**Background**

A start-up makes survey and inspection equipment for orchards, building sites and embankments. It needs a radio-controlled, rubber-tracked carrier to put under that equipment, and its first units must be in users' hands this season. After that it expects about 60 a year. It is a middle-priced product: users compare it with a small site machine.

**Goals**

- Carry 100 kg of equipment on its top on level ground, and 50 kg on slopes up to 30 degrees, where it must climb, hold and stop.
- Drive at walking pace, at least 0.6 m/s.
- Run for two hours of mixed driving on a 48 V supply, which the buyer's chargers suit, with 1500 W of installed motor power.
- Cross wet grass and loose soil: nominal ground pressure under 20 kPa with the full load, and at least 100 mm of clearance under the body when standing laden on level ground.
- Soften the knocks from stones and roots before they reach the equipment.
- Stop by a hand control that doesn't depend on software, and stop when radio contact is lost.

**Constraints**

- Pass a clear opening of 900 mm. Be no longer than 1400 mm, to stand across a van's floor. Keep the top below 550 mm, so that two people can lift equipment onto it.
- Mass without payload: 155 kg.
- Work outdoors in rain, mud and dust, with the electrics protected.
- Let the user tension a track with hand tools, in the field, without opening the protected body.
- The maker is a small sheet-metal and machining shop. It has no budget for moulds or press tools, and a small crew welds and assembles each unit by hand.

# The design

**What the slope and the load ask**

Adding up the groups of pieces gives about 179 kg, not the 155 kg allowed, so I size everything on 179. On 30 degrees with 50 kg, gravity pulls with 229 × 9.81 × 0.5 = 1120 N. I allow 8% of the weight on the ground for track losses, another 160 N. At a sprocket pitch radius of 94.5 mm that is 60 N m a side to climb and 53 N m to hold.

On the level the laden machine weighs 279 × 9.81 = 2740 N. Two tracks 148 mm wide, with 580 mm between the first and last wheels, press on the soil with 2740 / (2 × 148 × 580) = 16 kPa. A 100 mm track would give 24 kPa and fail.

**Drives inside a closed hull**

Motors in the sprockets would free the hull but put windings and brakes in the mud. I keep them inside. In line with the sprockets, a 140 mm motor, a 36 mm brake and a planetary box of about 80 mm need 256 mm a side. The hull offers 218 mm from its middle to the bearing housing, and the 900 mm opening would add only 20. So each motor lies lengthwise and drives a right-angle gearbox.

A 40:1 worm box at about 62% efficiency would give 1.8 × 40 × 0.62 = 45 N m at the driver's lasting current, short of 60. A helical hypoid box at 92% gives 66 N m. The peak, about 134 N m for seconds, is slightly above the box's 130 N m rating. Before release its maker must allow that overload, or the driver's peak limit must drop from 3.6 to 3.5 N m at the motor. A 2 N m spring-applied brake on each motor holds 80 N m at the sprocket.

Track pull must stay off the gears. The 25 mm drive shaft therefore runs in two 6205 bearings, 43 mm apart, in an aluminium housing that reaches through the wall. The gearbox slides onto the shaft and is bolted from outside, so it comes off with the track in place.

The sprockets stand at the nose and the idlers at the tail. There the plate is upright at idler height and takes a tension bolt squarely; the nose is raked. The price is that forward drive puts the tight run round the idler.

**Wheels that give**

Fixed wheels would save ten arms and ten shocks, but pass every stone straight to the equipment. Each wheel pair sits on an 80 mm arm with a coil-over shock and rises 25 to 30 mm. Four arms a side trail. The first leads, because the sprocket stands where its pivot would be.

A typical trailing wheel leaves its stop at 250 N × 51 / 45 = 283 N. The front pair has stiffer springs, against nose dive when the brakes drop on a slope, and starts at 525 × 54 / 57.5 = 490 N. Together the ten carry about 3300 N before moving, so under 2740 N, with the whole weight centred over the wheels, the machine stands on its droop stops.

At full bump a front shock pushes with 525 + 75 × 25 = 2400 N, 84 mm out from the wall. That bends its 25 mm S355 post with 2400 × 84 / 1534 = 131 MPa. The walls that carry these posts are 6 mm S355. The same 200 N m bends the wall round the weld; that stress must still be worked out, and may call for a doubler.

**Holding the idler from outside**

At peak torque the track pulls with 134 / 0.0945 = 1420 N. With 300 N of pretension, wrapped 136 degrees round the idler, that loads it with 1.85 × 1720 = 3.2 kN. A spring tensioner would have to be preset above this, which keeps 1.7 kN in the track all day. I clamp instead.

The idler's axle passes through a slot in the wall into a nut on a yoke inside. A hexagon on its outer end tightens it to 200 N m, and an M8 bolt at the tail draws the yoke. The 3.2 kN acts 78 mm from the axle's foot: 250 N m. At an estimated 54 kN of preload, a foot bearing from 21 to 57 mm diameter starts to lift at 54 × 8.1 = 440 N m.

**A hull from flat sheet**

A bolted frame with panels would need a seal at every joint. A welded hull needs them only at two hatches and the places where shafts, axles, screws, drains and controls pass through. Belly, bow, tail and roof are laser-cut S235, 2 to 2.5 mm thick, folded on the brake. Every bend is straight, and the seams are dressed by hand.

The roof cover has only four screws, for quick access to the battery. Folded ribs under its rim spread their force over the gasket, and four beams, 30 mm deep, stiffen it. It is no place for the payload: 1000 N on the middle of one beam gives 1000 × 304 / 4 / 375 = 203 MPa, without counting the cover, against a yield of 235. That leaves little for bumps, and the cover rests on only four steel stops and the foam.

Two rails beside the cover carry the payload instead. Each is a 25 × 12 mm bar of S355 on three feet cut from the same bar, welded to the roof over the six knees, which lead the load to the walls. The knees stand 330 mm apart, so 1000 N midway between two of them on one rail gives 1000 × 330 / 4 / 600 = 138 MPa against a yield of 355. The feet leave 12 mm under the rails for lashing straps.

Side plates guard the running gear. Behind three of their five screws a straight post would come too near the rising track, a rising wheel or a shock, so these screws go into short hangers whose posts cross higher up, inside the track loop.

**Turned pieces instead of moulds**

The wheel, idler and roller discs are turned from cast PA6 rod. At 1200 wheel discs a year a mould might pay, but the brief rules one out, and webs 24 mm thick would sink in moulding. Sprockets are milled from PA6 plate, with steel sleeves under the screws so that the nylon doesn't creep and lose the preload. Posts are S355 bar with a spigot that locates them in laser-cut holes. Arm hubs are bored after welding, which pulls them out of round.

Tracks, shocks, motors, gearboxes, brakes, battery, driver and switchgear are catalogue goods.

**Power, stopping and cables**

The 48 V, 30 Ah battery lies low in the middle, behind the motors. Power runs through a 60 A fuse, isolator and contactor to a dual driver, which cools through an aluminium tray. The latching stop button feeds the coils of the contactor and both brakes, so pressing it drops all three without software. When radio contact is lost, the controller's software must command zero speed. Software can hang, so a watchdog timer on the control board, separate from the controller, cuts the feed to the stop button when the controller's pulses stop for 0.1 s, and the same three drop. A brake whose switch stays closed loses its current slowly and closes late. Both brakes' switches therefore take their gate voltage from the button's line and open as it falls, without the controller. The runs past the battery lie in two ducts, and no cable crosses a moving joint.

**Building and servicing it**

Posts are welded to each wall in a jig; then the hull is closed, gets its rails and is powder coated. Shaft housings and drives go in by the roof opening, followed by sprockets, arms, idlers and rollers with their inner discs. The track slides on from the side, then the outer discs, hangers and side plates. The tray drops in flat with the electronics on it, and the battery follows.

To tension a track, the user takes off the side plate, eases the axle, turns the draw bolt and tightens the axle again. The hull stays shut.

**Check against the brief**

- Payload: 100 kg on the level to be tested. One rail bears all of it at rest, with 138 MPa against a yield of 355. On a slope the load could slide off, so users must strap it to the rails. Equipment narrower than the 430 mm between them needs a board across.
- 30 degree slope with 50 kg, at 179 kg: torque enough to hold, 53 of 80 N m. Climbing isn't shown: 60 of 66 N m rests on my guess of 8% for track losses, and 14% would use it all up. They must be measured, and if they come near that, the driver's lasting limit must rise from 1.8 N m towards the motor's 2.4. Grip on wet ground and stopping are to be tested. If the button or the watchdog drops the brakes at full speed downhill, the hull pitches, and I estimate that the brakes must close within about 40 ms of the contactor's opening. How near it then comes to tipping must be worked out and tried on a tethered machine; 0.6 m/s instead of 0.74 would take a third off its energy.
- Speed: met, 0.74 m/s at 75 rpm, against 0.6.
- Two hours: to be tested. The battery's 1440 Wh allows a mean of 720 W.
- 48 V and 1500 W installed: met, with two 750 W motors. The driver's lasting limit uses about 1130 W of it.
- Ground pressure: met, 16 kPa against 20. Clearance: met under the body with the weight centred, 114 mm below the drain plugs against 100, standing laden. A load at the end of one rail sinks that corner; how far must be worked out, to limit its place. The side plates outside the tracks hang lower, to 60 mm.
- Softened knocks: to be tested. The springs are set hard, which steadies the machine on slopes and costs comfort over small stones.
- Stop control and radio loss: to be tested. The stop on lost contact rests on the controller's software, and the watchdog steps in only if the controller hangs. The button drops the contactor and opens the brakes' switches by circuit alone; how quickly the brakes then close must be measured.
- Size: met, 860 of 900 mm over the side screws, 1220 of 1400 mm with the tail guard, 484 of 550 mm over the rails, which stand 9 mm above the cover screws.
- Mass: missed, about 179 kg against 155. The two 6 mm walls alone weigh about 22 kg, and the rails with their feet 3.6 kg. Walls of 4 mm would save only 7 kg, so I ask the buyer whether 179 kg will do.
- Weather: to be tested. The closed hull has a breather but no cooling air, and I expect it to warm by about 16 K in an hour at rated load.
- Tensioning: met, though it needs a 200 N m torque wrench. Changing a track is slower, as every outer disc comes off.
- No moulds or press tools: met, as every made piece is cut, folded, turned or milled. Price: not costed. First units this season and 60 a year: not shown. Parts, shop hours and delivery times must be added up for all three.

I won't release the model below until the open sums and tests above have gone well, the tethered stops among them, and the buyer has accepted the mass. If the answer is no, the machine must first be drawn lighter.

design.py (build123d, millimetres) builds the pieces and their assembly, and ends with product, the parts list, where each made piece names the folder of its shop programs. Its other words: bodies: what moves as one, the first standing still; joins: how the copies of a body hold; joints: a tree, each at 0 in the pose drawn; stops: copies that meet at the end of a range; loops: pins that close a linkage; couples: gears, screws, belts and cables; rolls: how it runs on the floor; springs: their two ends; cables: drawn only; order: each copy with the way it comes from, and how far; show: about six seconds of the product at work; along: threaded on before the wire is fixed; carries: the load of its use; yearly: how many are made in a year; spec: the ratings, loads, sizes and flows of such a product; drives: what moves each axis; tools: tool points with their payload; tolerances: datums, sizes and fits that matter, by piece. Part 1 of 3:

FILE: design.py
"""Radio-controlled rubber-track chassis. The nose points to -y; +x is the vehicle's left."""

from collections import namedtuple
from functools import cache
from math import acos, asin, atan2, cos, degrees, dist, hypot, pi, radians, sin, sqrt, tan

from build123d import *


# Hull
tub_x, hull_x, tail_y = 245, 416, 1165
floor_z, chin_z, seam_z = 116, 303, 335
brow_z, roof_z = 363, 458  # undersides of the nose deck's front edge and of the roof
rake_y, brow_y, roof_x = 178, 329, 240
skirt_y = (366, 996)
tail_x = 289
tail_rake = 60
wall_t, belly_t, shell_t, sponson_t = 6, 2.5, 2, 2
member, member_wall, member_y = 25, 3, (470, 780, 1050)
knee_y, knee_w, knee_foot = (420, 750, 1080), 16, 40  # carry the rails' load to the walls
rail_w, rail_t, rail_len, rail_x = 25, 12, 700, 215  # bars for the payload, on feet of the same bar over the knees
drain_d, drain_y = 10, (420, 740, 1010, 1085)  # one in each bay of the floor
guard_reach, guard_w = 55, 24  # stands out beyond the tail controls
edge_break = 0.3  # on the cut edges that a hand meets
inner_x, skirt_x, floor_top = tub_x - wall_t, hull_x - shell_t, floor_z + belly_t
deck_slope = degrees(atan2(roof_z - brow_z, brow_y))
shoulder_slope = degrees(atan2(roof_z - brow_z, skirt_x - roof_x))
cheek_angle = degrees(atan2(skirt_y[0], hull_x - tub_x))
quarter_angle = degrees(atan2(tail_y - skirt_y[1], hull_x - tail_x))
# Nose deck, shoulder and cheek meet in one peak.
peak_y = (skirt_x - tub_x) / (tan(radians(deck_slope)) / tan(radians(shoulder_slope)) + 1 / tan(radians(cheek_angle)))
peak_x, peak_z = tub_x + peak_y / tan(radians(cheek_angle)), brow_z + peak_y * tan(radians(deck_slope))

# Hatches; the front one is measured up the nose deck
frame_t, frame_w = 8, 24
gasket_t, gasket_fitted, gasket_stop_d = 3, 2, 10  # closed-cell EPDM, squeezed a third down to steel stops
stitch_h = 3  # the stitch welds along the frames are drawn as lands on them
hatch_corners = [(205, 44), (264, 186), (221, 295)]
hatch_pitch, hatch_rows = 80, (57, 281)
hatch_side_screws = [(201, 69), (229, 136), (241, 207)]
cover_x, cover_y, cover_r, cover_inset = 182, (378, 1122), 30, 14
grip_size, grip_y = (100, 34), 638
rib_h, rib_inset = 22, frame_w + 4
beam_h, beam_from_middle = 30, (-210, -60, 60, 210)  # stiffen the roof cover

# Track: 148 x 54 x 41 links
track_x, track_w, links = 329, 148, 41
belt_t, cord_depth, lug_h = 8, 3, 18
lug_stations = [(74, 0, 0.05), (44, 0, 1), (36, 0, 1), (16, 22, 1)]  # across, lead, share of the height
lug_base, lug_top = 28, 16
slack_sag, slack_r = 12, 200  # the run from the sprocket down to the first wheel
horn_h, horn_base, horn_top = 18, 20, 8  # the sprocket drives each horn by its middle, and its ends guide the wheels
horn_across = (24, 29)  # half widths at the crest and the foot

# Running gear, as (y, z)
sprocket_at, sprocket_r, teeth = (250, 203), 91.5, 11
idler_at, idler_d = (1052, 217), 150
roller_at = (622, 244)
wheel_d, wheel_y, wheel_pitch, stations = 100, 362, 145, 5
wheel_z = lug_h + belt_t + wheel_d / 2
disc_inner, disc_outer, dish_depth = 32, 72, 16  # from the track's middle
wheels = [(wheel_y + k * wheel_pitch, wheel_z) for k in range(stations)]
dish_floor = disc_outer - dish_depth

# Side plates
plate_t = 3
plate_rounds = [((236, 201), 68), ((362, 130), 70), ((888, 130), 70), ((1075, 213), 56)]
plate_hole, plate_hole_d = (230, 202), 50
chevron_tip, chevron_pitch, chevron_sweep, chevron_half, chevron_w = (414, 154), 104, 48, 53, 12
gill_at, gill_run, gill_drop, gill_h, gill_pitch = (292, 244), 92, 66, 8, 31
vent_at, vent_size, vent_pitch = (1018, 200), (126, 6), 18
standoffs_at, hung_screws_at = [(402, 216), (712, 215)], [(430, 84), (720, 85), (932, 198)]
plate_screws_at = [*standoffs_at, *hung_screws_at]
plate_x = track_x + track_w / 2 + 12
# Three of the plate's screws go into hangers outside the track, whose posts cross it clear of horns, wheels and shocks
standoff_d, hanger_len, hanger_w, hanger_t, hanger_angles = 18, 90, 28, 8, (90, 90, 165)
sunk_below = 0.3  # the hanger's screw head, under the plate
hanger_posts_at = [(y + hanger_len * cos(radians(a)), z + hanger_len * sin(radians(a))) for (y, z), a in zip(hung_screws_at, hanger_angles)]

# Suspension. The arms trail; only the first leads, since the sprocket stands ahead of it.
arm_len, arm_trail, arm_slopes = 80, (-1, 1, 1, 1, 1), (44, 56, 56, 56, 56)
arm_eye, eye_boss = (53, 24), 11  # the shock's eye, along the arm from the pivot and above it
arm_t, arm_rim, hub_d, hub_w, tube_d, tube_w = 10, 6, 42, 60, 29, 44
pivot_d, bush_d, bush_flange, bush_len, dust_ring = 16, 20, (24, 2), 16, (24, 2.65)
shock_stroke, shock_eye_w, shock_pin_d, clevis_pin_d, spring_d = 25, 20, 12, 8, 40
shock_top_dy = (7, 10, 31, 10, 4)  # behind the wheel; the third clears the return roller
clevis_gap = arm_t + 1
Coilover = namedtuple("Coilover", "length wire coils seats")  # length between the eyes; the spring's seats from the upper eye
COILOVER = Coilover(110, 5.5, 5.5, (17, 77))
FRONT_COILOVER = Coilover(125, 6.5, 7.5, (17, 98))  # the front pair is stiffer, so that the nose doesn't dive when the brakes drop on a slope
shocks = [FRONT_COILOVER] + [COILOVER] * (stations - 1)
pivot_post_d, shock_post_d, roller_post_d, spigot = 30, 25, 20, (16, 5)  # each post has a spigot in the wall
shock_tip = (20, 12, 17)  # diameter, length, length with its taper
pivot_pin_len, shock_pin_len = 70, 40
slide_fit, end_play, side_play = 0.04, 0.2, 0.6
journal_grip, seat_grip, bush_grip = 0.01, 0.02, 0.04  # interference of the inner and outer rings that turn, and of the bushes
bond_gap = 0.04  # for retaining compound round the outer rings that stand still
pivots = [(y - way * arm_len * cos(radians(slope)), z + arm_len * sin(radians(slope))) for (y, z), way, slope in zip(wheels, arm_trail, arm_slopes)]


def on_arm(k, point, rise=0):
    """Where a point of arm k lies in (y, z) when the arm has risen by so many degrees."""
    (y, z), (along, above), slope = pivots[k], point, radians(arm_slopes[k] - rise)
    return y + arm_trail[k] * (along * cos(slope) + above * sin(slope)), z - along * sin(slope) + above * cos(slope)


shock_feet = [on_arm(k, arm_eye) for k in range(stations)]
shock_tops = [(y + dy, foot[1] + sqrt(shock.length**2 - (y + dy - foot[0]) ** 2)) for (y, _), dy, foot, shock in zip(wheels, shock_top_dy, shock_feet, shocks)]
pivot_half = tube_w / 2 + bush_flange[1] + side_play / 2
eye_half = shock_eye_w / 2 + side_play / 2

# Standard parts
B6202, B6204, B6205 = (15, 35, 11, 21.4), (20, 47, 14, 28.6), (25, 52, 15, 33.6)  # bore, outside, width, inner ring
PITCH = {3: 0.5, 4: 0.7, 5: 0.8, 6: 1, 8: 1.25, 10: 1.5, 12: 1.75, 16: 2}
CLEAR = {3: 3.4, 4: 4.5, 5: 5.5, 6: 6.6, 8: 9, 10: 11}
CAP_HEAD = {5: (8.5, 4), 6: (10, 5), 8: (13, 6), 10: (16, 8)}  # ISO 4762: head, key
SUNK_HEAD = (17.9, 5)  # ISO 10642 M8: head, key
SHOULDER_SCREW = {8: (6, 11, 13, 5.5, 4), 12: (10, 16, 18, 9, 6), 16: (12, 18, 24, 11, 8)}  # ISO 7379: thread, its length, head, its height, key
WASHER = {10: (10.5, 20, 2), 16: (17, 30, 3)}  # ISO 7089
WIDE_WASHER = {5: (5.3, 15, 1), 10: (10.5, 30, 2.5)}  # ISO 7093
BONDED_SEAL = (8, 15, 1.5)
LOCKNUT = {6: (10, 5.2, 7), 8: (13, 6.8, 9.2), 10: (16, 8.4, 11.4)}  # ISO 7040
WELD_NUT = (24, 13, 18.8, 1.4)  # DIN 929 M16: flats, height, pilot, its height
SHAFT_CLIP = {15: (14.3, 1.1, 1, 2.2, 3.6), 20: (19, 1.3, 1.2, 2.6, 4)}  # DIN 471: groove, its width, thickness, width at the back, lugs
washer_d = 40  # the drive shaft's end washer
post_thread = 22  # depth of the M10 threads in the drive shafts

# Idler and return roller, each two nylon discs screwed to a hub, so that the track slides on before the outer disc
Spool = namedtuple("Spool", "d dish bore hub_d pcd bearing")
IDLER, ROLLER = Spool(idler_d, 116, 38, 80, 64, B6204), Spool(wheel_d, 66, 26, 58, 46.5, B6202)
spool_spigot, spool_shoulder, spool_thread = 5, 7, 12
spool_half = disc_inner - spool_spigot  # to the bearings' outer faces

# Tensioner
tension_range = (-15, 20)  # forward to slide the track on, back to take up 1.5% of its length
slider_d, slider_t, slider_ring, ring_groove = 108, 6, (92, 3), (4, 2.3)  # the O-ring surrounds the wall's slot at every setting
axle_ring, axle_ring_seat = (16, 2), (21, 1.5)  # under the axle's foot
yoke_w, yoke_t, yoke_reach, yoke_back, yoke_leg, draw_x, draw_len = 44, 8, 70, 26, 46, 210, 70
axle_foot, axle_hex = (58, 8), (17, 14)  # the foot is wide enough to stay flat on the slider under the track's pull

# Track drive
flange_d, flange_t, barrel_d, housing_len = 125, 20, 63, 76
housing_gasket_t, housing_pcd = 0.5, 104
housing_x = inner_x - housing_gasket_t - flange_t
inner_bearing_z, outer_bearing_z, seal_size = 9, 52, (35, 47, 7)  # along the housing
shaft_x = (136, 335)
key_size, key_depth = (8, 7), 4  # DIN 6885
hub_key, reducer_key = (292, 40), (146, 70)  # start, length
sprocket_t, sprocket_pilot, sprocket_pcd, hub_flange = 20, 50, 80, (100, 14)
sleeve_d = 16  # steel sleeves take the screws' preload past the nylon
gullet_r, gullet_root, gullet_flank = 9.5, 70, 12
reducer_w, reducer_pcd, reducer_spigot, input_offset, reducer_face, ratio = 85, 85, 70, 57, 132, 40  # size 50 hypoid box
motor_size, motor_len, motor_pilot, motor_holes, motor_flange_t, motor_shaft = 86, 140, 73, 69.6, 10, 14  # 86 mm frame
brake_len, brake_pcd = 36, 70
reducer_x = housing_x - reducer_w / 2
motor_y, motor_z = sprocket_at[0] + reducer_face, sprocket_at[1] + input_offset
hub_x = housing_x + outer_bearing_z + B6205[2]
hub_len = track_x + sprocket_t / 2 - 2 - hub_x

# Electrics; places as (x, y)
tray_x, tray_y, tray_t, tray_lip = 118, (406, 1094), 2, 22
tray_z = floor_top + member
tray_top = tray_z + tray_t
rivet_nut_d = 9
duct_x, duct_size, duct_y, duct_lid = 140, 30, (455, 1065), (590, 880)
tray_screws = [(s * 104, y) for y in (member_y[0], member_y[2]) for s in (1, -1)]
battery_size, battery_y = (220, 350, 150), 750
strap_w, strap_t, strap_foot, pad_len, pad_t, pad_fitted = 60, 2, 30, 50, 6, 4
stop_pad, handle_x, handle_size = (16, 200), 70, (16, 110, 36)
strap_half = battery_size[1] / 2 + 1 + strap_t
strap_screws = [(x, battery_y + s * (strap_half + 17)) for s in (1, -1) for x in (17, -17)]
driver_size, driver_y, driver_base = (190, 130, 50), 474, 4
driver_screws = [(s * 88, driver_y + e * 45) for s in (1, -1) for e in (1, -1)]
contactor_at, contactor_holes = (60, 998), 60
block_at, block_holes, block_size = (98, 990), 64, (22, 44, 26)
switchgear_screws = [*((contactor_at[0], contactor_at[1] + s * contactor_holes / 2) for s in (1, -1)),
                     *((block_at[0], block_at[1] + s * block_holes / 2) for s in (1, -1))]
receiver_at, receiver_size = (-60, 1074), (45, 28, 16)
board_at, board_size, board_t, board_holes, board_lift = (-48, 998), (120, 72), 1.6, (110, 62), 10
board_screws = [(board_at[0] + s * board_holes[0] / 2, board_at[1] + e * board_holes[1] / 2) for s in (1, -1) for e in (1, -1)]
board_z = tray_z + board_lift
# Plugs on the control board: x and y of pin 1, series, pins. Each lead fits only its own; the brakes share a plug, a pin-out and an output.
board_plugs = {"supply": (-44, -29, "VH", 2), "stop": (-32, -29, "XH", 4), "precharge": (-16, -29, "Micro-Fit", 2), "contactor": (-2, -29, "XH", 3),
               "left brake": (12, -29, "XH", 2), "right brake": (26, -29, "XH", 2),
               "receiver": (-20, 29, "PH", 4), "driver": (20, 29, "PH", 3), "meter": (-34, 29, "PH", 2)}
panel_z, panel_hole, panel_seal_t, panel_seal_fitted = 395, 22.3, 1, 0.8
stop_x, isolator_x, meter_x, charge_x, aerial_x, breather_x = 150, 60, -20, -90, -160, -215

# Transmitter
radio_at, radio_turn, radio_size, radio_feet = (-6, 527), -2, (176, 124, 36), 12

FAR = 3000
SIDES = {"left": 1, "right": -1}
BASE = (Align.CENTER, Align.CENTER, Align.MIN)
TOP = (Align.CENTER, Align.CENTER, Align.MAX)


# Sketch and feature helpers

def polar(centre, r, angle):
    return centre[0] + r * cos(angle), centre[1] + r * sin(angle)


def circle_of(d, count, start=0, centre=(0, 0)):
    return [polar(centre, d / 2, radians(start + 360 * k / count)) for k in range(count)]


def both_sides(half):
    """An outline from its +x half."""
    return [*half, *((-x, y) for x, y in reversed(half))]


def wraps(rounds):
    """For circles listed anticlockwise: centre, radius and the angles at which a taut band meets and leaves each."""
    leave = [atan2(b[1] - a[1], b[0] - a[0]) - acos((ra - rb) / dist(a, b)) for (a, ra), (b, rb) in zip(rounds, rounds[1:] + rounds[:1])]
    return [(c, r, meet, meet + (off - meet) % (2 * pi)) for (c, r), meet, off in zip(rounds, leave[-1:] + leave, leave)]


def band(rounds, grow=0):
    """The face inside a band drawn taut round circles."""
    arcs = [[polar(c, r + grow, a) for a in (meet, (meet + off) / 2, off)] for c, r, meet, off in wraps(rounds)]
    return Face(Wire([edge for arc, after in zip(arcs, arcs[1:] + arcs[:1])
                      for edge in (Edge.make_three_point_arc(*arc), Edge.make_line(arc[2], after[0]))]))


def outline(points):
    """A polygon where its points are, facing up."""
    area = sum(a[0] * b[1] - b[0] * a[1] for a, b in zip(points, points[1:] + points[:1]))
    return Face(Wire.make_polygon(points if area > 0 else points[::-1]))


def plate(sketch, thickness):
    with BuildPart() as part:
        extrude(sketch, amount=thickness, dir=(0, 0, 1))
    return part.part


def open_rims(face):
    """A face's outline and openings, without the screw holes, which their screws cover."""
    return [wire for wire in face.wires() if wire.length > pi * CLEAR[10] + 1]


def broken_plate(sketch, thickness, underside=True):
    """A plate with its cut edges broken; an underside that is welded down stays square."""
    with BuildPart() as part:
        extrude(sketch, amount=thickness, dir=(0, 0, 1))
        bottom, top = part.faces().filter_by(Plane.XY).sort_by(Axis.Z)
        chamfer([edge for face in [top] + [bottom] * underside for wire in open_rims(face) for edge in wire.edges()], edge_break)
    return part.part


def turned(*profile):
    """A revolve about z of (diameter, z) corners; a third number chamfers that corner."""
    corners = [Vector(p[0] / 2, p[1]) for p in profile]
    points = []
    for k, (p, here) in enumerate(zip(profile, corners)):
        ends = (corners[k - 1], corners[(k + 1) % len(corners)])
        points += [here + (end - here).normalized() * p[2] for end in ends] if len(p) > 2 else [here]
    with BuildPart() as part:
        with BuildSketch(Plane.XZ):
            add(outline([(p.X, p.Y) for p in points]))
        revolve(axis=Axis.Z)
    return part.part


def ring(bore, outside, width, z=0):
    return turned((bore, z), (outside, z), (outside, z + width), (bore, z + width))


def stud(d, shoulder, end, land=0):
    """Profile of a threaded end with its relief, from the shoulder to the axis; a land centres the washer."""
    way, root = (1 if end > shoulder else -1), d - round(1.4 * PITCH[d], 1)
    relief = shoulder + way * (3 if d < 16 else 4)
    neck = shoulder + way * land
    return [*[(d, shoulder), (d, neck)] * bool(land), (root, neck), (root, relief), (d, relief), (d, end, round(0.7 * PITCH[d], 1)), (0, end)]


def blind(d, face, depth):
    """Profile of a blind thread, from the axis to its mouth; depth is signed."""
    return [(0, face + depth), (d, face + depth), (d, face, 0.5)]


def clip_groove(d, face):
    """Profile of a circlip's groove in a journal, rising from the face that the clip holds."""
    root, width = SHAFT_CLIP[round(d)][:2]
    return [(d, face), (root, face), (root, face + width), (d, face + width)]


def post(d, *top):
    """A post that is welded on the wall, whose outside is z = 0; top is its profile on to the axis."""
    return turned((0, -spigot[1]), (spigot[0], -spigot[1], 0.5), (spigot[0], 0), (d, 0), *top)


def panels(development, creases, thickness, radius):
    """The flat panels of a sheet piece, and for each bend its two tangent lines and its ends.
    The development is drawn sharp along the underside; creases are (x, angle), up positive."""
    backs = [(radius + thickness * (angle > 0)) * tan(radians(abs(angle) / 2)) for _, angle in creases]
    cuts = [-FAR, *(x + s * back for (x, _), back in zip(creases, backs) for s in (-1, 1)), FAR]
    flats = [(development & outline([(a, -FAR), (b, -FAR), (b, FAR), (a, FAR)])).faces()[0] for a, b in zip(cuts[::2], cuts[1::2])]
    bends = []
    for k, lines in enumerate(zip(cuts[1::2], cuts[2::2])):
        ends = [[v.Y for v in flat.vertices() if abs(v.X - x) < 1e-4] for flat, x in zip(flats[k:], lines)]
        bends.append((*lines, max(map(min, ends)), min(map(max, ends))))
    return flats, bends


def folded(development, creases, thickness, radius):
    """Folds a development."""
    flats, bends = panels(development, creases, thickness, radius)
    base = sum(x < 0 for x, _ in creases)
    with BuildPart() as part:
        extrude(flats[base], amount=thickness, dir=(0, 0, 1))
        for way, numbers in ((1, range(base, len(creases))), (-1, range(base - 1, -1, -1))):
            place = Location()
            for k in numbers:
                (x, angle), (left, right, y0, y1) = creases[k], bends[k]
                start = left if way > 0 else right
                section = Face(Wire.make_polygon([(start, y0, 0), (start, y1, 0), (start, y1, thickness), (start, y0, thickness)]))
                hinge = Axis((start, 0, radius + thickness if angle > 0 else -radius), (0, -way * angle, 0))
                add(place * Solid.revolve(section, abs(angle), hinge))
                place = place * Pos(x, 0, 0) * Rot(0, -way * angle, 0) * Pos(-x, 0, 0)
                add(place * Solid.extrude(flats[k + (way > 0)], (0, 0, thickness)))
    return part.part


def shell_panel(development, creases, thickness, radius):
    """A folded panel of the shell, with the cut edges round its outer skin broken."""
    with BuildPart() as part:
        add(folded(development, creases, thickness, radius))
        outer_bends = [face for face in part.faces().filter_by(GeomType.CYLINDER) if abs(face.radius - radius - thickness) < 0.01]
        tangents = [edge for face in outer_bends for edge in face.edges().filter_by(GeomType.LINE)]
        skin = [face for face in part.faces() if any(edge in tangents for edge in face.edges())]
        chamfer([edge for face in skin for edge in face.outer_wire().edges() if edge not in tangents and edge.length > thickness], edge_break)
    return part.part


def holes(places, d):
    with Locations(*places):
        Circle(d / 2, mode=Mode.SUBTRACT)


# Tub

rake_len, floor_len = hypot(rake_y, chin_z - floor_z), tail_y - tail_rake - rake_y
belly_y, belly_r = rake_y + floor_len / 2, 3


def belly_sheet():
    rake = degrees(atan2(chin_z - floor_z, rake_y))
    chin, heel = -floor_len / 2 - rake_len, floor_len / 2 + tail_rake * sqrt(2)
    front, back = chin - (seam_z - chin_z), heel + seam_z - floor_z - tail_rake
    with BuildSketch() as development:
        add(outline([(front, -inner_x), (back, -inner_x), (back, inner_x), (front, inner_x)]))
        holes([(back - (seam_z - idler_at[1]), s * draw_x) for s in (1, -1)], CLEAR[8])
        holes([(y - belly_y, 0) for y in drain_y], drain_d)
    return development.sketch, [(chin, 90 - rake), (-floor_len / 2, rake), (floor_len / 2, 45), (heel, 45)], belly_t, belly_r


def make_belly():
    return folded(*belly_sheet())


def side_wall_sketch():
    with BuildSketch() as sketch:
        add(outline([(0, seam_z), (0, chin_z), (rake_y, floor_z), (tail_y - tail_rake, floor_z), (tail_y, floor_z + tail_rake), (tail_y, seam_z)]))
        fillet([v for v in sketch.vertices() if v.Y < seam_z - 1], belly_r + belly_t)
        y, z = pivots[0]  # a land for the first post's weld
        add(band([((y, z), 21), ((y + 25, floor_z + 25), 21), ((y - 25, floor_z + 25), 21)]))
        holes([*pivots, *shock_tops, *standoffs_at, *hanger_posts_at, roller_at], spigot[0] + 0.2)
        holes([sprocket_at], barrel_d + 0.4)
        holes(circle_of(housing_pcd, 4, centre=sprocket_at), CLEAR[10])
        holes(circle_of(reducer_pcd, 4, 45, sprocket_at), CLEAR[8])
        with Locations((idler_at[0] + sum(tension_range) / 2, idler_at[1])):
            SlotCenterToCenter(tension_range[1] - tension_range[0], 16.3, mode=Mode.SUBTRACT)
    return sketch.sketch


def make_side_wall():
    with BuildPart() as part:
        extrude(side_wall_sketch(), amount=wall_t, dir=(0, 0, 1))
        rims = [edge for face in part.faces().filter_by(Plane.XY) for edge in face.outer_wire().edges()]
        chamfer([edge for edge in rims if edge.center().Y < seam_z - 1], edge_break)  # either face may be the outer one; the top edge lies under the shell
    return part.part


def make_cross_member():
    with BuildPart() as part:
        with BuildSketch(Plane.YZ):
            RectangleRounded(member, member, member_wall + 1)
            RectangleRounded(member - 2 * member_wall, member - 2 * member_wall, 1, mode=Mode.SUBTRACT)
        extrude(amount=inner_x, both=True)
        with Locations(*((x, 0, member / 2) for x, _ in tray_screws[:2])):
            CounterSinkHole(rivet_nut_d / 2, rivet_nut_d / 2 + 0.5, member / 2, 90)
    return part.part


def make_drain_plug():
    """A blanking grommet, pushed up through the floor."""
    return turned((0, -2), (drain_d + 8, -2, 1), (drain_d + 8, 0), (drain_d, 0), (drain_d, belly_t), (drain_d + 1.5, belly_t), (drain_d - 2, belly_t + 3), (0, belly_t + 3))


def tail_guard_sketch():
    """Its legs stand on the ends of the walls."""
    with BuildSketch() as sketch:
        Rectangle(2 * tub_x, guard_reach, align=(Align.CENTER, Align.MIN))
        fillet(sketch.vertices().group_by(Axis.Y)[-1], guard_w)
        RectangleRounded(2 * (tub_x - guard_w), 2 * (guard_reach - guard_w), 10, mode=Mode.SUBTRACT)
    return sketch.sketch


def make_tail_guard():
    return broken_plate(tail_guard_sketch(), wall_t)


# Upper shell

def shoulder_z(x):
    return roof_z - (x - roof_x) * tan(radians(shoulder_slope))


def roof_sheet():
    def across(x):
        return roof_x + (x - roof_x) / cos(radians(shoulder_slope))

    knuckle = across(skirt_x)
    hem = knuckle + brow_z - seam_z
    relief = across(skirt_x - shell_t)
    front, back = skirt_y[0] - 2 * shell_t * tan(radians(cheek_angle)), skirt_y[1] + 2 * shell_t * tan(radians(quarter_angle))
    with BuildSketch() as development:
        add(outline(both_sides([(across(roof_x + 1.5), brow_y), (across(peak_x), peak_y), (relief, front), (relief, skirt_y[0]), (hem, skirt_y[0]),
                                (hem, skirt_y[1]), (relief, skirt_y[1]), (relief, back), (across(tail_x), tail_y)])))
        add(cover_outline(frame_w), mode=Mode.SUBTRACT)
    creases = [(-knuckle, shoulder_slope - 90), (-roof_x, -shoulder_slope), (roof_x, -shoulder_slope), (knuckle, shoulder_slope - 90)]
    return development.sketch, creases, shell_t, shell_t


def make_roof():
    return shell_panel(*roof_sheet())


def nose_deck_sketch():
    up = 1 / cos(radians(deck_slope))
    with BuildSketch() as sketch:
        add(outline(both_sides([(tub_x, 0), (peak_x, peak_y * up), (roof_x + 1, brow_y * up)])))
        add(hatch_outline(frame_w), mode=Mode.SUBTRACT)
    return sketch.sketch


def make_nose_deck():
    return broken_plate(nose_deck_sketch(), shell_t, underside=False)


def bow_sheet():
    along = 1 / sin(radians(cheek_angle))
    end = tub_x + skirt_y[0] * along - 1
    with BuildSketch() as development:
        add(outline(both_sides([(end, seam_z), (end, brow_z - 1), (tub_x + peak_y * along, peak_z), (tub_x, brow_z)])))
    return development.sketch, [(-tub_x, cheek_angle), (tub_x, cheek_angle)], shell_t, shell_t


def make_bow():
    return shell_panel(*bow_sheet())


def tail_sheet():
    end = tail_x + (tail_y - skirt_y[1]) / sin(radians(quarter_angle)) - 1.6
    with BuildSketch() as development:
        add(outline(both_sides([(end, seam_z), (end, brow_z - 0.7), (tail_x, shoulder_z(tail_x) - 0.2), (roof_x - 0.4, roof_z)])))
        holes([(x, panel_z) for x in (stop_x, isolator_x, meter_x, charge_x)], panel_hole)
        holes([(x, panel_z) for x in (aerial_x, breather_x)], 12.3)
    return development.sketch, [(-tail_x, quarter_angle), (tail_x, quarter_angle)], shell_t, shell_t


def make_tail():
    return shell_panel(*tail_sheet())


def sponson_sketch():
    """The floor of the shell over a track."""
    with BuildSketch() as sketch:
        add(outline(both_sides([(tub_x, 0), (hull_x, skirt_y[0]), (hull_x, skirt_y[1]), (tail_x, tail_y)])))
        offset(amount=-shell_t, kind=Kind.INTERSECTION)
        add(outline([(inner_x, 5), (FAR, 5), (FAR, FAR), (inner_x, FAR)]), mode=Mode.INTERSECT)
        chamfer([v for v in sketch.vertices() if v.Y > tail_y - 5 and v.X > tail_x - 5], 3)
    return sketch.sketch


def make_sponson():
    return plate(sponson_sketch(), sponson_t)


def roof_knee_sketch():
    """Drawn in (x, z), from the wall's inside to the edge of the roof opening."""
    edge, heel = cover_x - frame_w + 3, seam_z - knee_foot
    with BuildSketch() as sketch:
        add(outline([(inner_x, heel), (inner_x, roof_z), (edge, roof_z), (edge, roof_z - knee_w), (inner_x - knee_w, heel)]))
    return sketch.sketch


def make_roof_knee():
    return plate(roof_knee_sketch(), belly_t)


def make_payload_rail():
    """Its edges are rounded for the straps, which pass under it between the feet."""
    with BuildPart() as part:
        Box(rail_w, rail_len, rail_t, align=BASE)
        fillet(part.edges(), 1)
    return part.part


def make_rail_foot():
    with BuildPart() as part:
        Box(rail_w, rail_w, rail_t, align=BASE)
    return part.part


# Hatches

hatch_screws = [*((k * hatch_pitch / 2, hatch_rows[0]) for k in (-3, -1, 1, 3)), *((k * hatch_pitch / 2, hatch_rows[1]) for k in range(-5, 6, 2)),
                *both_sides(hatch_side_screws)]
cover_mid = sum(cover_y) / 2
cover_screws = [(0, cover_y[0] + cover_inset), (0, cover_y[1] - cover_inset), *both_sides([(cover_x - cover_inset, cover_mid)])]


def hatch_outline(inset=0):
    with BuildSketch(mode=Mode.PRIVATE) as sketch:
        add(outline(both_sides(hatch_corners)))
        if inset:
            offset(amount=-inset, kind=Kind.INTERSECTION)
        fillet(sketch.vertices(), 6)
    return sketch.sketch


def cover_outline(inset=0):
    with BuildSketch(mode=Mode.PRIVATE) as sketch:
        with Locations((0, cover_mid)):
            RectangleRounded(2 * (cover_x - inset), cover_y[1] - cover_y[0] - 2 * inset, cover_r - inset)
    return sketch.sketch


def rim_sketch(shape, screws, hole_d, stitch_pitch=None):
    """A frame or gasket under a cover; a frame has a land for each stitch weld."""
    with BuildSketch() as sketch:
        add(shape(2))
        if stitch_pitch:
            for edge in sketch.edges().filter_by(GeomType.LINE):
                count = round(edge.length / stitch_pitch)
                for k in range(count):
                    way = edge % 0
                    with Locations(Location(edge @ ((k + 0.5) / count), degrees(atan2(way.Y, way.X)))):
                        SlotOverall(stitch_pitch / 2, 2 * stitch_h)
        add(shape(frame_w), mode=Mode.SUBTRACT)
        if hole_d:
            holes(screws, hole_d)
    return sketch.sketch


def hatch_frame_sketch(hole_d=6):
    return rim_sketch(hatch_outline, hatch_screws, hole_d, 84)


def roof_frame_sketch(hole_d=6):
    return rim_sketch(cover_outline, cover_screws, hole_d, 80)


def hatch_gasket_sketch():
    return rim_sketch(hatch_outline, hatch_screws, gasket_stop_d)


def roof_gasket_sketch():
    return rim_sketch(cover_outline, cover_screws, gasket_stop_d)


def front_hatch_sketch():
    with BuildSketch() as sketch:
        add(hatch_outline())
        holes(hatch_screws, CLEAR[6])
    return sketch.sketch


def roof_cover_sketch():
    with BuildSketch() as sketch:
        add(cover_outline())
        holes(cover_screws, CLEAR[6])
        with Locations((0, grip_y)):
            RectangleRounded(*grip_size, 4, mode=Mode.SUBTRACT)
    return sketch.sketch


def make_hatch_frame():
    return broken_plate(hatch_frame_sketch(), frame_t, underside=False)


def make_roof_frame():
    return broken_plate(roof_frame_sketch(), frame_t, underside=False)


def make_hatch_gasket():
    return plate(hatch_gasket_sketch(), gasket_t)


def make_roof_gasket():
    return plate(roof_gasket_sketch(), gasket_t)


def make_front_hatch():
    return broken_plate(front_hatch_sketch(), shell_t)


def make_roof_cover():
    return broken_plate(roof_cover_sketch(), shell_t)


rib_x, rib_len = cover_x - rib_inset, cover_y[1] - cover_y[0] - 2 * rib_inset


def cover_rib_sheet():
    """Two of these make a rim under the roof cover, so that four screws press the whole gasket."""
    with BuildSketch() as development:
        Rectangle(rib_len + 2 * rib_x - shell_t, rib_h, align=(Align.MIN, Align.MIN))
    return development.sketch, [(rib_len, 90)], shell_t, shell_t


def make_cover_rib():
    return folded(*cover_rib_sheet())


def cover_beam_sketch():
    with BuildSketch() as sketch:
        add(outline(both_sides([(rib_x - shell_t, 0), (rib_x - shell_t, -rib_h), (rib_x - 30, -beam_h)])))
    return sketch.sketch


def make_cover_beam():
    return plate(cover_beam_sketch(), belly_t)


def make_grip_cup():
    """Closes the cover's hand hole from below."""
    with BuildPart() as part:
        Box(grip_size[0] + 24, grip_size[1] + 40, 2, align=TOP)
        Box(grip_size[0] + 4, grip_size[1] + 20, 22, align=TOP)
        Box(grip_size[0], grip_size[1] + 16, 20, align=TOP, mode=Mode.SUBTRACT)
    return part.part


# Side plates

def side_plate_sketch():
    with BuildSketch() as sketch:
        add(band(plate_rounds))
        holes([plate_hole], plate_hole_d)
        holes(plate_screws_at, CLEAR[10])
        with Locations(*((chevron_tip[0] + k * chevron_pitch, chevron_tip[1]) for k in range(5))):
            add(outline([(0, 0), (chevron_sweep, -chevron_half), (chevron_sweep + chevron_w, -chevron_half), (chevron_w, 0),
                         (chevron_sweep + chevron_w, chevron_half), (chevron_sweep, chevron_half)]), mode=Mode.SUBTRACT)
        with Locations(*((gill_at[0], gill_at[1] - k * gill_pitch) for k in range(4))):
            add(outline([(0, 0), (0, -gill_h), (gill_run, -gill_drop - gill_h), (gill_run, -gill_drop)]), mode=Mode.SUBTRACT)
        with Locations(vent_at), GridLocations(1, vent_pitch, 1, 4):
            Rectangle(*vent_size, mode=Mode.SUBTRACT)
    return sketch.sketch


def make_side_plate():
    return broken_plate(side_plate_sketch(), plate_t)


standoff_len = plate_x - tub_x


def make_standoff():
    return post(standoff_d, (standoff_d, standoff_len, 0.5), *blind(10, standoff_len, -14)[::-1])


def make_hanger_post():
    return post(standoff_d, (standoff_d, standoff_len - hanger_t, 0.5), *blind(8, standoff_len - hanger_t, -15)[::-1])


def hanger_sketch():
    """From the plate's screw toward the post."""
    with BuildSketch() as sketch:
        add(band([((0, 0), hanger_w / 2 - 2), ((hanger_len, 0), hanger_w / 2)]))
    return sketch.sketch


def make_hanger():
    with BuildPart() as part:
        extrude(hanger_sketch(), amount=hanger_t, dir=(0, 0, 1))
        with Locations((0, 0, hanger_t)):
            Hole(5)
        with Locations((hanger_len, 0, hanger_t)):
            CounterSinkHole(CLEAR[8] / 2, SUNK_HEAD[0] / 2 + sunk_below, counter_sink_angle=90)
    return part.part


# Track

def sagging(first, second):
    """The round that a slack run follows between two wheels."""
    outward = wraps([first, second])[0][3]
    (ay, az), (by, bz) = (polar(centre, r, outward) for centre, r in (first, second))
    return polar(((ay + by) / 2, (az + bz) / 2), slack_sag - slack_r, outward), slack_r


track_rounds = [(sprocket_at, sprocket_r), (wheels[0], wheel_d / 2), (wheels[-1], wheel_d / 2), (idler_at, idler_d / 2), (roller_at, wheel_d / 2)]
track_rounds.insert(1, sagging(*track_rounds[:2]))
track_wraps = wraps(track_rounds)
track_len = band(track_rounds, cord_depth).outer_wire().length
track_pitch = track_len / links
track_start = (sprocket_r + cord_depth) * (pi - track_wraps[0][2] % (2 * pi))  # a link lies straight ahead of the sprocket


def on_track(run, out, across):
    """The point that lies run along the cords, out from the running face and across from the middle."""
    run %= track_len
    for (centre, r, meet, off), (following, r2, _, _) in zip(track_wraps, track_wraps[1:] + track_wraps[:1]):
        arc = (r + cord_depth) * (off - meet)
        if run <= arc:
            return Vector(*polar(centre, r + out, meet + run / (r + cord_depth)), across)
        a, b = Vector(*polar(centre, r + out, off), across), Vector(*polar(following, r2 + out, off), across)
        if run - arc <= (b - a).length + 1e-6:
            return a + (b - a).normalized() * (run - arc)
        run -= arc + (b - a).length


def track_block(run, sections):
    """A block across the belt through sections (across, lead, foot, crest, width at the foot, width at the crest)."""
    return Solid.make_loft([Wire.make_polygon([on_track(run + lead + s * width / 2, out, across)
                                               for s, width, out in ((-1, base, foot), (1, base, foot), (1, top, crest), (-1, top, crest))])
                            for across, lead, foot, crest, base, top in sections], ruled=True)


def make_track():
    lug = [(across - 0.5 * (share < 1), lead, belt_t - 2, belt_t + share * lug_h, lug_base, lug_top) for across, lead, share in lug_stations]
    horn = [(across, 0, 2, -height, horn_base, horn_top) for across, height in zip(horn_across, (horn_h, 2))][::-1]
    with BuildPart() as part:
        with BuildSketch():
            add(band(track_rounds, belt_t))
            add(band(track_rounds), mode=Mode.SUBTRACT)
        extrude(amount=track_w / 2, both=True)
        add([track_block(track_start + k * track_pitch, [*half, *((-s[0], *s[1:]) for s in half[::-1])]) for k in range(links) for half in (lug, horn)])
    return part.part


# Suspension

post_reach = track_x - tub_x
pivot_post_len, shock_post_len = post_reach - pivot_half, post_reach - eye_half
pivot_socket, shock_socket = pivot_pin_len - 2 * pivot_half - WASHER[16][2], shock_pin_len - 2 * eye_half
axle_half, axle_socket, key_play, axle_pilot = dish_floor + 17, 5, 0.05, (5.1, 6.5)
hub_seat = hub_w / 2 - B6202[2]


def pin_socket(d, face, depth):
    """Profile of a shoulder screw's seat, from its mouth to the axis: the bore takes the bending, and the thread only pulls."""
    size, length = SHOULDER_SCREW[d][:2]
    return [(d, face, 0.5), (d, face - depth), (size, face - depth), (size, face - depth - length - 3), (0, face - depth - length - 3)]


def make_pivot_post():
    return post(pivot_post_d, (pivot_post_d, pivot_post_len, 0.3), *pin_socket(pivot_d, pivot_post_len, pivot_socket))


def make_shock_post():
    """Its tip is turned down to pass the spring's seat."""
    (d, straight, taper), end = shock_tip, shock_post_len
    return post(shock_post_d, (shock_post_d, end - taper), (d, end - straight), (d, end, 0.5), *pin_socket(shock_pin_d, end, shock_socket))


def arm_sketch(eye_d=clevis_pin_d):
    """From the pivot along x to the hub, with the shock's eye on an ear above."""
    hub = ((arm_len, 0), hub_d / 2 + arm_rim)
    with BuildSketch() as sketch:
        add(band([hub, ((0, 0), tube_d / 2 + arm_rim)]))
        add(band([hub, (arm_eye, eye_boss), ((arm_eye[0] - 6, 0), eye_boss)]))
        fillet(sketch.vertices().sort_by_distance((arm_eye[0] - eye_boss, arm_eye[1]))[0], 3)
        holes([hub[0]], hub_d + 0.2)
        holes([(0, 0)], tube_d + 0.2)
        if eye_d:
            holes([arm_eye], eye_d)
    return sketch.sketch


def make_arm_plate():
    return plate(arm_sketch(), arm_t)


def make_arm_hub(stock=0):
    """stock is left in the seats, to be bored out after welding."""
    half, seat, mouth = hub_w / 2, B6202[1] + bond_gap - stock, 0.5 + stock / 2
    return turned((seat, -half, mouth), (hub_d, -half, 0.5), (hub_d, arm_t / 2), (hub_d + 2, arm_t / 2), (hub_d + 2, half, 0.5), (seat, half, mouth),
                  (seat, hub_seat), (31, hub_seat), (31, -hub_seat), (seat, -hub_seat))


def make_pivot_tube(stock=0):
    """stock is left in the bore, to be reamed out after welding."""
    half, bore, mouth = tube_w / 2, bush_d - stock, 0.5 + stock / 2
    return turned((bore, -half, mouth), (tube_d, -half, 0.3), (tube_d, arm_t / 2), (tube_d + 1.6, arm_t / 2), (tube_d + 1.6, half, 0.3), (bore, half, mouth))


def make_pivot_bush():
    return turned((pivot_d, bush_flange[1], 0.5), (bush_flange[0], bush_flange[1]), (bush_flange[0], 0), (bush_d + bush_grip, 0),
                  (bush_d + bush_grip, bush_flange[1] - bush_len, 0.5), (pivot_d, bush_flange[1] - bush_len))


def axle_blank():
    """Each nut squeezes its nylon disc by the end play, then seats its washer on the axle's shoulder."""
    seat, slim, shoulder = B6202[0] + journal_grip, B6202[0] - slide_fit, dish_floor - end_play
    half = [(19, hub_seat, 0.3), (seat, hub_seat), (seat, hub_w / 2 - 0.5), (slim, hub_w / 2), (slim, shoulder, 0.3), *stud(10, shoulder, axle_half, land=1)]
    return turned(*((p[0], -p[1], *p[2:]) for p in half[::-1]), *half)


def make_wheel_axle():
    """A key in either end holds it while the nut is turned."""
    with BuildPart() as part:
        add(axle_blank())
        for z in (axle_half - axle_socket, -axle_half):
            hexagon(axle_socket + key_play, z, axle_socket, Mode.SUBTRACT)
        with Locations(Plane.XY.offset(axle_half), Plane.YX.offset(axle_half)):
            Hole(axle_pilot[0] / 2, axle_pilot[1])
    return part.part


def make_wheel_disc():
    """Measured from the track's middle; the boss bears on the bearing's inner ring."""
    bore = B6202[0]
    return turned((bore, hub_w / 2, 0.5), (21, hub_w / 2), (21, disc_inner), (wheel_d, disc_inner, 3), (wheel_d, disc_outer, 2),
                  (66, disc_outer, 1), (66, dish_floor), (bore, dish_floor, 0.5))


def make_shock_body(shock=COILOVER):
    """Hangs from its eye at the origin, toward -y."""
    collar, gland = shock.seats[0], shock.seats[1] - 6 - shock_stroke
    with BuildPart() as part:
        Cylinder(10, shock_eye_w)
        add(Rot(90, 0, 0) * turned((0, 0), (16, 0), (16, collar - 5), (spring_d, collar - 5, 1), (spring_d, collar), (22, collar), (22, gland, 1), (8.1, gland),
                                   (8.1, gland - 4), (16, gland - 4), (16, gland - 10 - shock_stroke), (0, gland - 10 - shock_stroke)))
        Hole(shock_pin_d / 2)
    return part.part


def make_shock_rod(shock=COILOVER):
    """Piston, rod, bump buffer, spring seat and clevis, in the body's frame."""
    seat = shock.seats[1]
    piston = seat - 10 - shock_stroke
    with BuildPart() as part:
        with BuildSketch():
            with Locations((0, -shock.length)):
                Circle(9)
                Rectangle(16, shock.length - seat - 1, align=(Align.CENTER, Align.MIN))
                Circle(clevis_pin_d / 2, mode=Mode.SUBTRACT)
        extrude(amount=shock_eye_w / 2 - end_play / 2, both=True)
        with Locations((0, -shock.length, 0)):
            Box(30, 42, clevis_gap, mode=Mode.SUBTRACT)
        add(Rot(90, 0, 0) * turned((0, piston - 5), (15.9, piston - 5), (15.9, piston), (8, piston), (8, seat - 6), (21, seat - 6, 1), (21, seat),
                                   (spring_d, seat), (spring_d, seat + 3, 1), (0, seat + 3)))
    return part.part


def make_shock_spring(shock=COILOVER):
    """Along z from its upper seat, ends ground."""
    length, r = shock.seats[1] - shock.seats[0], (spring_d - shock.wire) / 2
    with BuildPart() as part:
        coil = Edge.make_helix(length / shock.coils, length, r)
        with BuildSketch(Plane(coil @ 0, z_dir=coil % 0)):
            Circle(shock.wire / 2)
        sweep(path=coil, is_frenet=True)
        Box(2 * spring_d, 2 * spring_d, length, align=BASE, mode=Mode.INTERSECT)
    return part.part


@cache
def make_shoulder_screw(d, length):
    size, reach, head, height, key = SHOULDER_SCREW[d]
    with BuildPart() as part:
        add(turned((0, height), (head, height, 0.5), (head, 0), (d - slide_fit, 0), (d - slide_fit, -length, 0.3), (size, -length),
                   (size, -length - reach, size / 10), (0, -length - reach)))
        socket(key, height, 0.6 * height)
    return part.part


def make_o_ring(size):
    with BuildPart() as part:
        Torus(sum(size) / 2, size[1] / 2)
    return part.part


# Idler, return roller and tensioner

clip_z = post_reach + spool_half + end_play
roller_axle_len, idler_axle_len = post_reach + spool_half + 5, post_reach + dish_floor
idler_stud = -(wall_t + yoke_t + WELD_NUT[1] + 4)


def spool_disc(spool):
    """Measured from the track's middle; the spigot centres it in the hub and keeps the bearing in."""
    pilot, nose = spool.bearing[1] - end_play, spool_half + end_play
    with BuildPart() as part:
        add(turned((spool.bore, nose), (pilot, nose, 0.5), (pilot, disc_inner), (spool.d, disc_inner, 3), (spool.d, disc_outer, 2),
                   (spool.dish, disc_outer, 1), (spool.dish, dish_floor), (spool.bore, dish_floor, 0.5)))
        with Locations(*circle_of(spool.pcd, 4)):
            Hole(CLEAR[5] / 2)
    return part.part


def spool_hub(spool):
    seat, floor = spool.bearing[1] - seat_grip, spool_half - spool.bearing[2]
    half = [(spool.hub_d, disc_inner, 0.5), (seat, disc_inner, 0.5), (seat, floor), (spool.bearing[1] - spool_shoulder, floor)]
    with BuildPart() as part:
        add(turned(*((p[0], -p[1], *p[2:]) for p in half[::-1]), *half))
        with Locations(*((x, y, s * (disc_inner - spool_thread / 2)) for x, y in circle_of(spool.pcd, 4) for s in (1, -1))):
            Cylinder(2.5, spool_thread, mode=Mode.SUBTRACT)
    return part.part


def make_idler():
    return spool_disc(IDLER)


def make_idler_hub():
    return spool_hub(IDLER)


def make_return_roller():
    return spool_disc(ROLLER)


def make_roller_hub():
    return spool_hub(ROLLER)


def make_roller_axle():
    journal, start = B6202[0] - 0.01, post_reach - spool_half
    return post(roller_post_d, (roller_post_d, start, 0.3), (journal, start), *clip_groove(journal, clip_z), (journal, roller_axle_len, 0.5), (0, roller_axle_len))


def idler_axle_blank():
    """z = 0 at the outside of the wall. The thread's relief lies between the wall and the nut, so that the whole nut bears."""
    journal, start, neck, (foot, rise) = B6204[0] - 0.01, post_reach - spool_half, -wall_t - 2, axle_foot
    return turned(*stud(16, neck, idler_stud)[::-1], (16, neck), (16, slider_t), (foot, slider_t, 0.5), (foot, slider_t + rise), (28, slider_t + 2 * rise),
                  (28, start, 0.3), (journal, start), *clip_groove(journal, clip_z), (journal, idler_axle_len, 1), (0, idler_axle_len))


def make_idler_axle():
    """Screws into the yoke's nut, so that its hexagon clamps the tensioner from outside."""
    flats, length = axle_hex
    with BuildPart() as part:
        add(idler_axle_blank())
        with BuildSketch(Plane.XY.offset(idler_axle_len - length)):
            Circle(B6204[0])
            RegularPolygon(flats / 2, 6, major_radius=False, mode=Mode.SUBTRACT)
        extrude(amount=length, mode=Mode.SUBTRACT)
    return part.part


@cache
def make_shaft_clip(d):
    """Tapers to half its width at the lugs."""
    root, _, thickness, back, lug = SHAFT_CLIP[d]
    lugs = [polar((0, 0), (root + lug) / 2 - 0.2, s * radians(16)) for s in (1, -1)]
    with BuildPart() as part:
        with BuildSketch():
            with Locations((-back / 4, 0)):
                Circle(root / 2 + 0.75 * back)
            with Locations(*lugs):
                Circle(lug / 2)
            holes(lugs, lug / 2)
            Circle(root / 2, mode=Mode.SUBTRACT)
            Rectangle(d, 2, align=(Align.MIN, Align.CENTER), mode=Mode.SUBTRACT)
        extrude(amount=thickness)
    return part.part


def slider_sketch():
    """Spreads the axle's load on the wall, and seals the slot."""
    with BuildSketch() as sketch:
        Circle(slider_d / 2)
        holes([(0, 0)], 16.2)
    return sketch.sketch


def make_slider():
    """z = 0 on the wall."""
    with BuildPart() as part:
        extrude(slider_sketch(), amount=slider_t)
        add(ring(slider_ring[0], slider_ring[0] + 2 * ring_groove[0], ring_groove[1]), mode=Mode.SUBTRACT)
        with Locations((0, 0, slider_t)):
            Hole(axle_ring_seat[0] / 2, axle_ring_seat[1])
    return part.part


def yoke_sheet(draw_hole=8):
    with BuildSketch() as development:
        with Locations((-yoke_back, 0)):
            RectangleRounded(yoke_back + yoke_reach + yoke_leg, yoke_w, 5, align=(Align.MIN, Align.CENTER))
        holes([(0, 0)], WELD_NUT[2] + 0.2)
        if draw_hole:
            holes([(yoke_reach + inner_x - draw_x, 0)], draw_hole)
    return development.sketch, [(yoke_reach, 90)], yoke_t, 10


def make_yoke():
    return folded(*yoke_sheet())


def draw_pad_sketch():
    """Takes the draw bolt's pull from the thin tail plate to the wall."""
    with BuildSketch() as sketch:
        RectangleRounded(2 * (inner_x - draw_x), 2 * (inner_x - draw_x), 4)
        holes([(0, 0)], CLEAR[8])
    return sketch.sketch


def make_draw_pad():
    return plate(draw_pad_sketch(), wall_t)


# Track drive

circlip_groove = (55, 2.15)  # DIN 472 for a 52 bore
collar_x = (housing_x + inner_bearing_z + B6205[2], housing_x + outer_bearing_z)
hub_face = track_x - sprocket_t / 2 - hub_x

def make_bearing_housing():
    seat, lip, groove = B6205[1] + bond_gap, outer_bearing_z + B6205[2], inner_bearing_z - circlip_groove[1]
    with BuildPart() as part:
        add(turned((reducer_spigot, 0, 0.5), (flange_d, 0, 1), (flange_d, flange_t, 1), (barrel_d, flange_t), (barrel_d, housing_len, 1),
                   (seal_size[1], housing_len, 0.7), (seal_size[1], housing_len - seal_size[2]), (44, housing_len - seal_size[2]), (44, lip), (seat, lip),
                   (seat, inner_bearing_z), (circlip_groove[0], inner_bearing_z), (circlip_groove[0], groove), (seat, groove), (seat, 4, 0.5), (reducer_spigot, 4)))
        with Locations((0, 0, flange_t)):
            with Locations(*circle_of(housing_pcd, 4)):
                Hole(5)
            with Locations(*circle_of(reducer_pcd, 4, 45)):
                Hole(CLEAR[8] / 2)
    return part.part


def housing_gasket_sketch():
    with BuildSketch() as sketch:
        Circle(flange_d / 2 - 1)
        holes([(0, 0)], barrel_d + 0.4)
        holes(circle_of(housing_pcd, 4), CLEAR[10])
        holes(circle_of(reducer_pcd, 4, 45), CLEAR[8])
    return sketch.sketch


def make_housing_gasket():
    return plate(housing_gasket_sketch(), housing_gasket_t)


def make_drive_shaft():
    """z is the distance from the vehicle's middle."""
    seat, slim = B6205[0] + journal_grip, B6205[0] - slide_fit
    with BuildPart() as part:
        add(turned((0, shaft_x[0]), (slim, shaft_x[0], 1), (slim, collar_x[0] - B6205[2]), (seat, collar_x[0] - B6205[2] + 0.5), (seat, collar_x[0]),
                   (31, collar_x[0], 0.3), (31, collar_x[1], 0.3), (seat, collar_x[1]), (seat, hub_x - 0.5), (slim, hub_x), (slim, shaft_x[1], 1),
                   *blind(10, shaft_x[1], -post_thread)[::-1]))
        with BuildSketch(Plane.YZ.offset(B6205[0] / 2 - key_depth)):
            for start, length in (hub_key, reducer_key):
                with Locations((0, start + length / 2)):
                    SlotOverall(length, key_size[0], rotation=90)
        extrude(amount=key_size[1], mode=Mode.SUBTRACT)
    return part.part


def make_key(start, length):
    with BuildPart() as part:
        with BuildSketch(Plane.YZ.offset(B6205[0] / 2 - key_depth)):
            with Locations((0, start + length / 2)):
                SlotOverall(length, key_size[0], rotation=90)
        extrude(amount=key_size[1])
    return part.part


keyway_to = B6205[0] / 2 + 3.3


def make_sprocket_hub():
    neck, pilot = seal_size[0], sprocket_pilot - end_play
    with BuildPart() as part:
        add(turned((B6205[0], 0, 0.5), (neck, 0, 1), (neck, hub_face - hub_flange[1]), (hub_flange[0], hub_face - hub_flange[1], 1), (hub_flange[0], hub_face, 0.5),
                   (pilot, hub_face), (pilot, hub_len, 1), (B6205[0], hub_len, 0.5)))
        Box(keyway_to, key_size[0], hub_len, align=(Align.MIN, Align.CENTER, Align.MIN), mode=Mode.SUBTRACT)
        with Locations(*circle_of(sprocket_pcd, 4, 45)):
            Cylinder(5, hub_len, align=BASE, mode=Mode.SUBTRACT)
    return part.part


def end_washer_sketch():
    with BuildSketch() as sketch:
        Circle(washer_d / 2)
        holes([(0, 0)], CLEAR[10])
    return sketch.sketch


def make_end_washer():
    return plate(end_washer_sketch(), wall_t)


def sprocket_sketch():
    """A gullet for each horn, with room for it to swing in and out; the first points to -x."""
    with BuildSketch() as sketch:
        Circle(sprocket_r - 0.1)
        with PolarLocations(0, teeth, 180):
            add(band([((gullet_root + gullet_r, 0), gullet_r), ((gullet_root + gullet_r + 22, 0), gullet_r + 22 * sin(radians(gullet_flank)))]), mode=Mode.SUBTRACT)
        fillet(sketch.vertices().sort_by_distance((0, 0))[-2 * teeth:], 3)
    return sketch.sketch


def make_sprocket():
    with BuildPart() as part:
        extrude(sprocket_sketch(), amount=sprocket_t)
        Hole(sprocket_pilot / 2)
        with Locations(*circle_of(sprocket_pcd, 4, 45)):
            Hole(sleeve_d / 2)
    return part.part


motor_screws = circle_of(motor_holes * sqrt(2), 4, 45)
input_frame = Location(Plane((0, input_offset, 0), x_dir=(0, 1, 0), z_dir=(1, 0, 0)))


def make_reducer_case():
    """About the output axis; the motor flange faces +x."""
    with BuildPart() as part:
        with BuildSketch():
            with Locations((0, 17)):
                RectangleRounded(120, 154, 8)
        extrude(amount=35, both=True)
        with Locations(*((0, y, 0) for y in (-58, 92))), GridLocations(14, 1, 6, 1):
            Box(8, 10, 80, mode=Mode.SUBTRACT)  # cooling ribs
        Cylinder(50, reducer_w)
        Cylinder((reducer_spigot - slide_fit) / 2, reducer_w + 5)
        with BuildSketch(Plane(input_frame).offset(reducer_face - 12)):
            RectangleRounded(motor_size, motor_size, 6)
            holes(motor_screws, 6)
        extrude(amount=12)
        add(input_frame * ring(28.1, 70, reducer_face - 70, 58))  # the helical first stage
        Cylinder(46, 28, mode=Mode.SUBTRACT)
        Hole(20.05)
        add(input_frame * turned((0, -52), (36.1, -52), (36.1, -40), (28.1, -40), (28.1, reducer_face - 3), (motor_pilot, reducer_face - 3), (motor_pilot, reducer_face), (0, reducer_face)), mode=Mode.SUBTRACT)
        with Locations(*((x, y, s * (reducer_w / 2 - 7.5)) for x, y in circle_of(reducer_pcd, 4, 45) for s in (1, -1))):
            Cylinder(4, 15, mode=Mode.SUBTRACT)
    return part.part


def make_reducer_wheel():
    with BuildPart() as part:
        Cylinder(20, reducer_w + 7)
        Cylinder(45, 27.8)
        Hole(B6205[0] / 2)
        Box(keyway_to, key_size[0], 100, align=(Align.MIN, Align.CENTER, Align.CENTER), mode=Mode.SUBTRACT)
    return part.part


def make_reducer_pinion():
    end = reducer_face - 4
    with BuildPart() as part:
        add(turned((0, -51.95), (36, -51.95), (36, -40.05), (28, -40.05), (28, -34), (23, -34), (23, 34), (28, 34), (28, end), (motor_shaft, end, 0.5), (motor_shaft, end - 30), (0, end - 30)))
        with Locations((motor_shaft / 2, 0, end)):
            Box(4.6, 5, 30, align=TOP, mode=Mode.SUBTRACT)
    return part.part


def make_motor():
    """From its flange face along z."""
    with BuildPart() as part:
        with BuildSketch():
            RectangleRounded(motor_size, motor_size, 6)
            holes(motor_screws, CLEAR[6])
        extrude(amount=motor_flange_t)
        add(turned((0, -2), (motor_pilot - slide_fit, -2, 0.5), (motor_pilot - slide_fit, 1), (84, 1), (84, 24), (82, 24), (82, motor_len - 26), (84, motor_len - 26),
                   (84, motor_len, 1), (0, motor_len)))
        with Locations((40, 0, motor_len - 22)):
            Box(20, 36, 28)  # lead and Hall sockets
        add(turned((0, -2), (15.1, -2), (15.1, 20), (45, 20), (45, motor_len - 24), (15.1, motor_len - 24), (15.1, motor_len), (0, motor_len)), mode=Mode.SUBTRACT)
        with Locations(*((x, y, motor_len) for x, y in circle_of(brake_pcd, 3, 60))):
            Cylinder(2.5, 12, align=TOP, mode=Mode.SUBTRACT)
    return part.part


def make_motor_rotor():
    shaft = motor_shaft - 0.02
    with BuildPart() as part:
        add(turned((0, -32), (shaft, -32, 0.5), (shaft, -3), (15, -3), (15, 20.1), (44, 20.1), (44, motor_len - 24.1), (15, motor_len - 24.1), (15, motor_len + 2),
                   (12, motor_len + 2), (12, motor_len + 16, 0.5), (0, motor_len + 16)))
        with Locations((motor_shaft / 2 - 0.5, 0, -18)):
            Box(5, 5, 22)
        with Locations((4, 0, motor_len + 10)):
            Box(7, 4, 8)
    return part.part


def make_brake():
    with BuildPart() as part:
        add(turned((16, 0), (84, 0), (84, 4), (80, 4), (80, 12), (84, 12), (84, brake_len, 2), (26, brake_len), (26, 17), (60, 17), (60, 2), (16, 2)))
        with Locations((16, 0, brake_len)):
            Box(70, 14, 5, align=(Align.MIN, Align.CENTER, Align.MIN))
        with Locations(*circle_of(brake_pcd, 3, 60)):
            Hole(CLEAR[5] / 2)
    return part.part


def make_brake_disc():
    with BuildPart() as part:
        add(turned((12, 2.1), (58, 2.1), (58, 10), (30, 10), (30, 16.9), (12, 16.9)))
        Box(7.7, 4, 20, align=(Align.MIN, Align.CENTER, Align.MIN), mode=Mode.SUBTRACT)
    return part.part


# Electrics

def tray_sheet():
    with BuildSketch() as development:
        with Locations((0, sum(tray_y) / 2)):
            RectangleRounded(2 * (tray_x + tray_lip), tray_y[1] - tray_y[0], 5)
        holes(tray_screws, CLEAR[6])
        holes([*strap_screws, *driver_screws, *switchgear_screws], 6.4)
        holes(board_screws, 4.2)
    return development.sketch, [(-tray_x, 90), (tray_x, 90)], tray_t, tray_t


def make_tray():
    return folded(*tray_sheet())


strap_rise = battery_size[2] + pad_fitted


def strap_sheet():
    top = strap_half - strap_t
    knee = top + strap_rise
    with BuildSketch() as development:
        RectangleRounded(2 * (knee + strap_t + strap_foot), strap_w, 5)
        holes([(s * (knee + y - battery_y - top), x) for x, y in strap_screws[:2] for s in (1, -1)], CLEAR[5])
    return development.sketch, [(-knee, 90), (-top, -90), (top, -90), (knee, 90)], strap_t, strap_t


def make_battery_strap():
    return folded(*strap_sheet())


def battery_pad_sketch():
    with BuildSketch() as sketch:
        RectangleRounded(strap_w - 4, pad_len, 5)
    return sketch.sketch


def make_battery_pad():
    return plate(battery_pad_sketch(), pad_t)


def battery_stop_sketch():
    with BuildSketch() as sketch:
        RectangleRounded(*stop_pad, 3)
    return sketch.sketch


def make_battery_stop():
    return plate(battery_stop_sketch(), pad_t)


battery_posts = {"plus": (75, 145), "minus": (-75, 145), "charge": (-75, 105)}
post_top, fuse_reach, charge_fuse_at, charge_poles = battery_size[2] + 10, 34, (-46, 84), 6


def make_battery():
    with BuildPart() as part:
        Box(*battery_size, align=BASE)
        fillet(part.edges().filter_by(Axis.Z), 8)
        with Locations(*((x, y, battery_size[2]) for x, y in battery_posts.values())):
            Cylinder(12, post_top - battery_size[2], align=BASE)
        with Locations((*battery_posts["plus"], post_top)):
            Hole(4, 14)
        with Locations(*both_sides([(handle_x, 0)])), Locations((0, 0, battery_size[2])):  # carrying handles
            Box(*handle_size, align=BASE)
            Box(handle_size[0], handle_size[1] - 16, handle_size[2] - 8, align=BASE, mode=Mode.SUBTRACT)
    return part.part


def make_driver():
    with BuildPart() as part:
        Box(*driver_size[:2], driver_base, align=BASE)
        Box(driver_size[0] - 30, driver_size[1], driver_size[2] - 12, align=BASE)
        with Locations((0, 0, driver_size[2] - 12)):
            with Locations((60, 0), (-60, 0)):
                Box(22, 90, 12, align=BASE)  # phase terminals and Hall sockets
            with Locations((0, 48)):
                Box(80, 22, 12, align=BASE)  # supply terminals and RS-485 socket
            with Locations((0, -14)), GridLocations(10, 1, 8, 1):
                Box(2, 90, 10, align=BASE)
        with Locations(*((x, y - driver_y) for x, y in driver_screws)):
            Hole(CLEAR[5] / 2)
    return part.part


def make_contactor():
    with BuildPart() as part:
        with BuildSketch():
            SlotCenterToCenter(contactor_holes, 16, rotation=90)
            holes([(0, s * contactor_holes / 2) for s in (1, -1)], CLEAR[5])
        extrude(amount=driver_base)
        Cylinder(21, 56, align=BASE)
        with Locations((11, 0, 56), (-11, 0, 56)):
            Cylinder(7, 10, align=BASE)
    return part.part
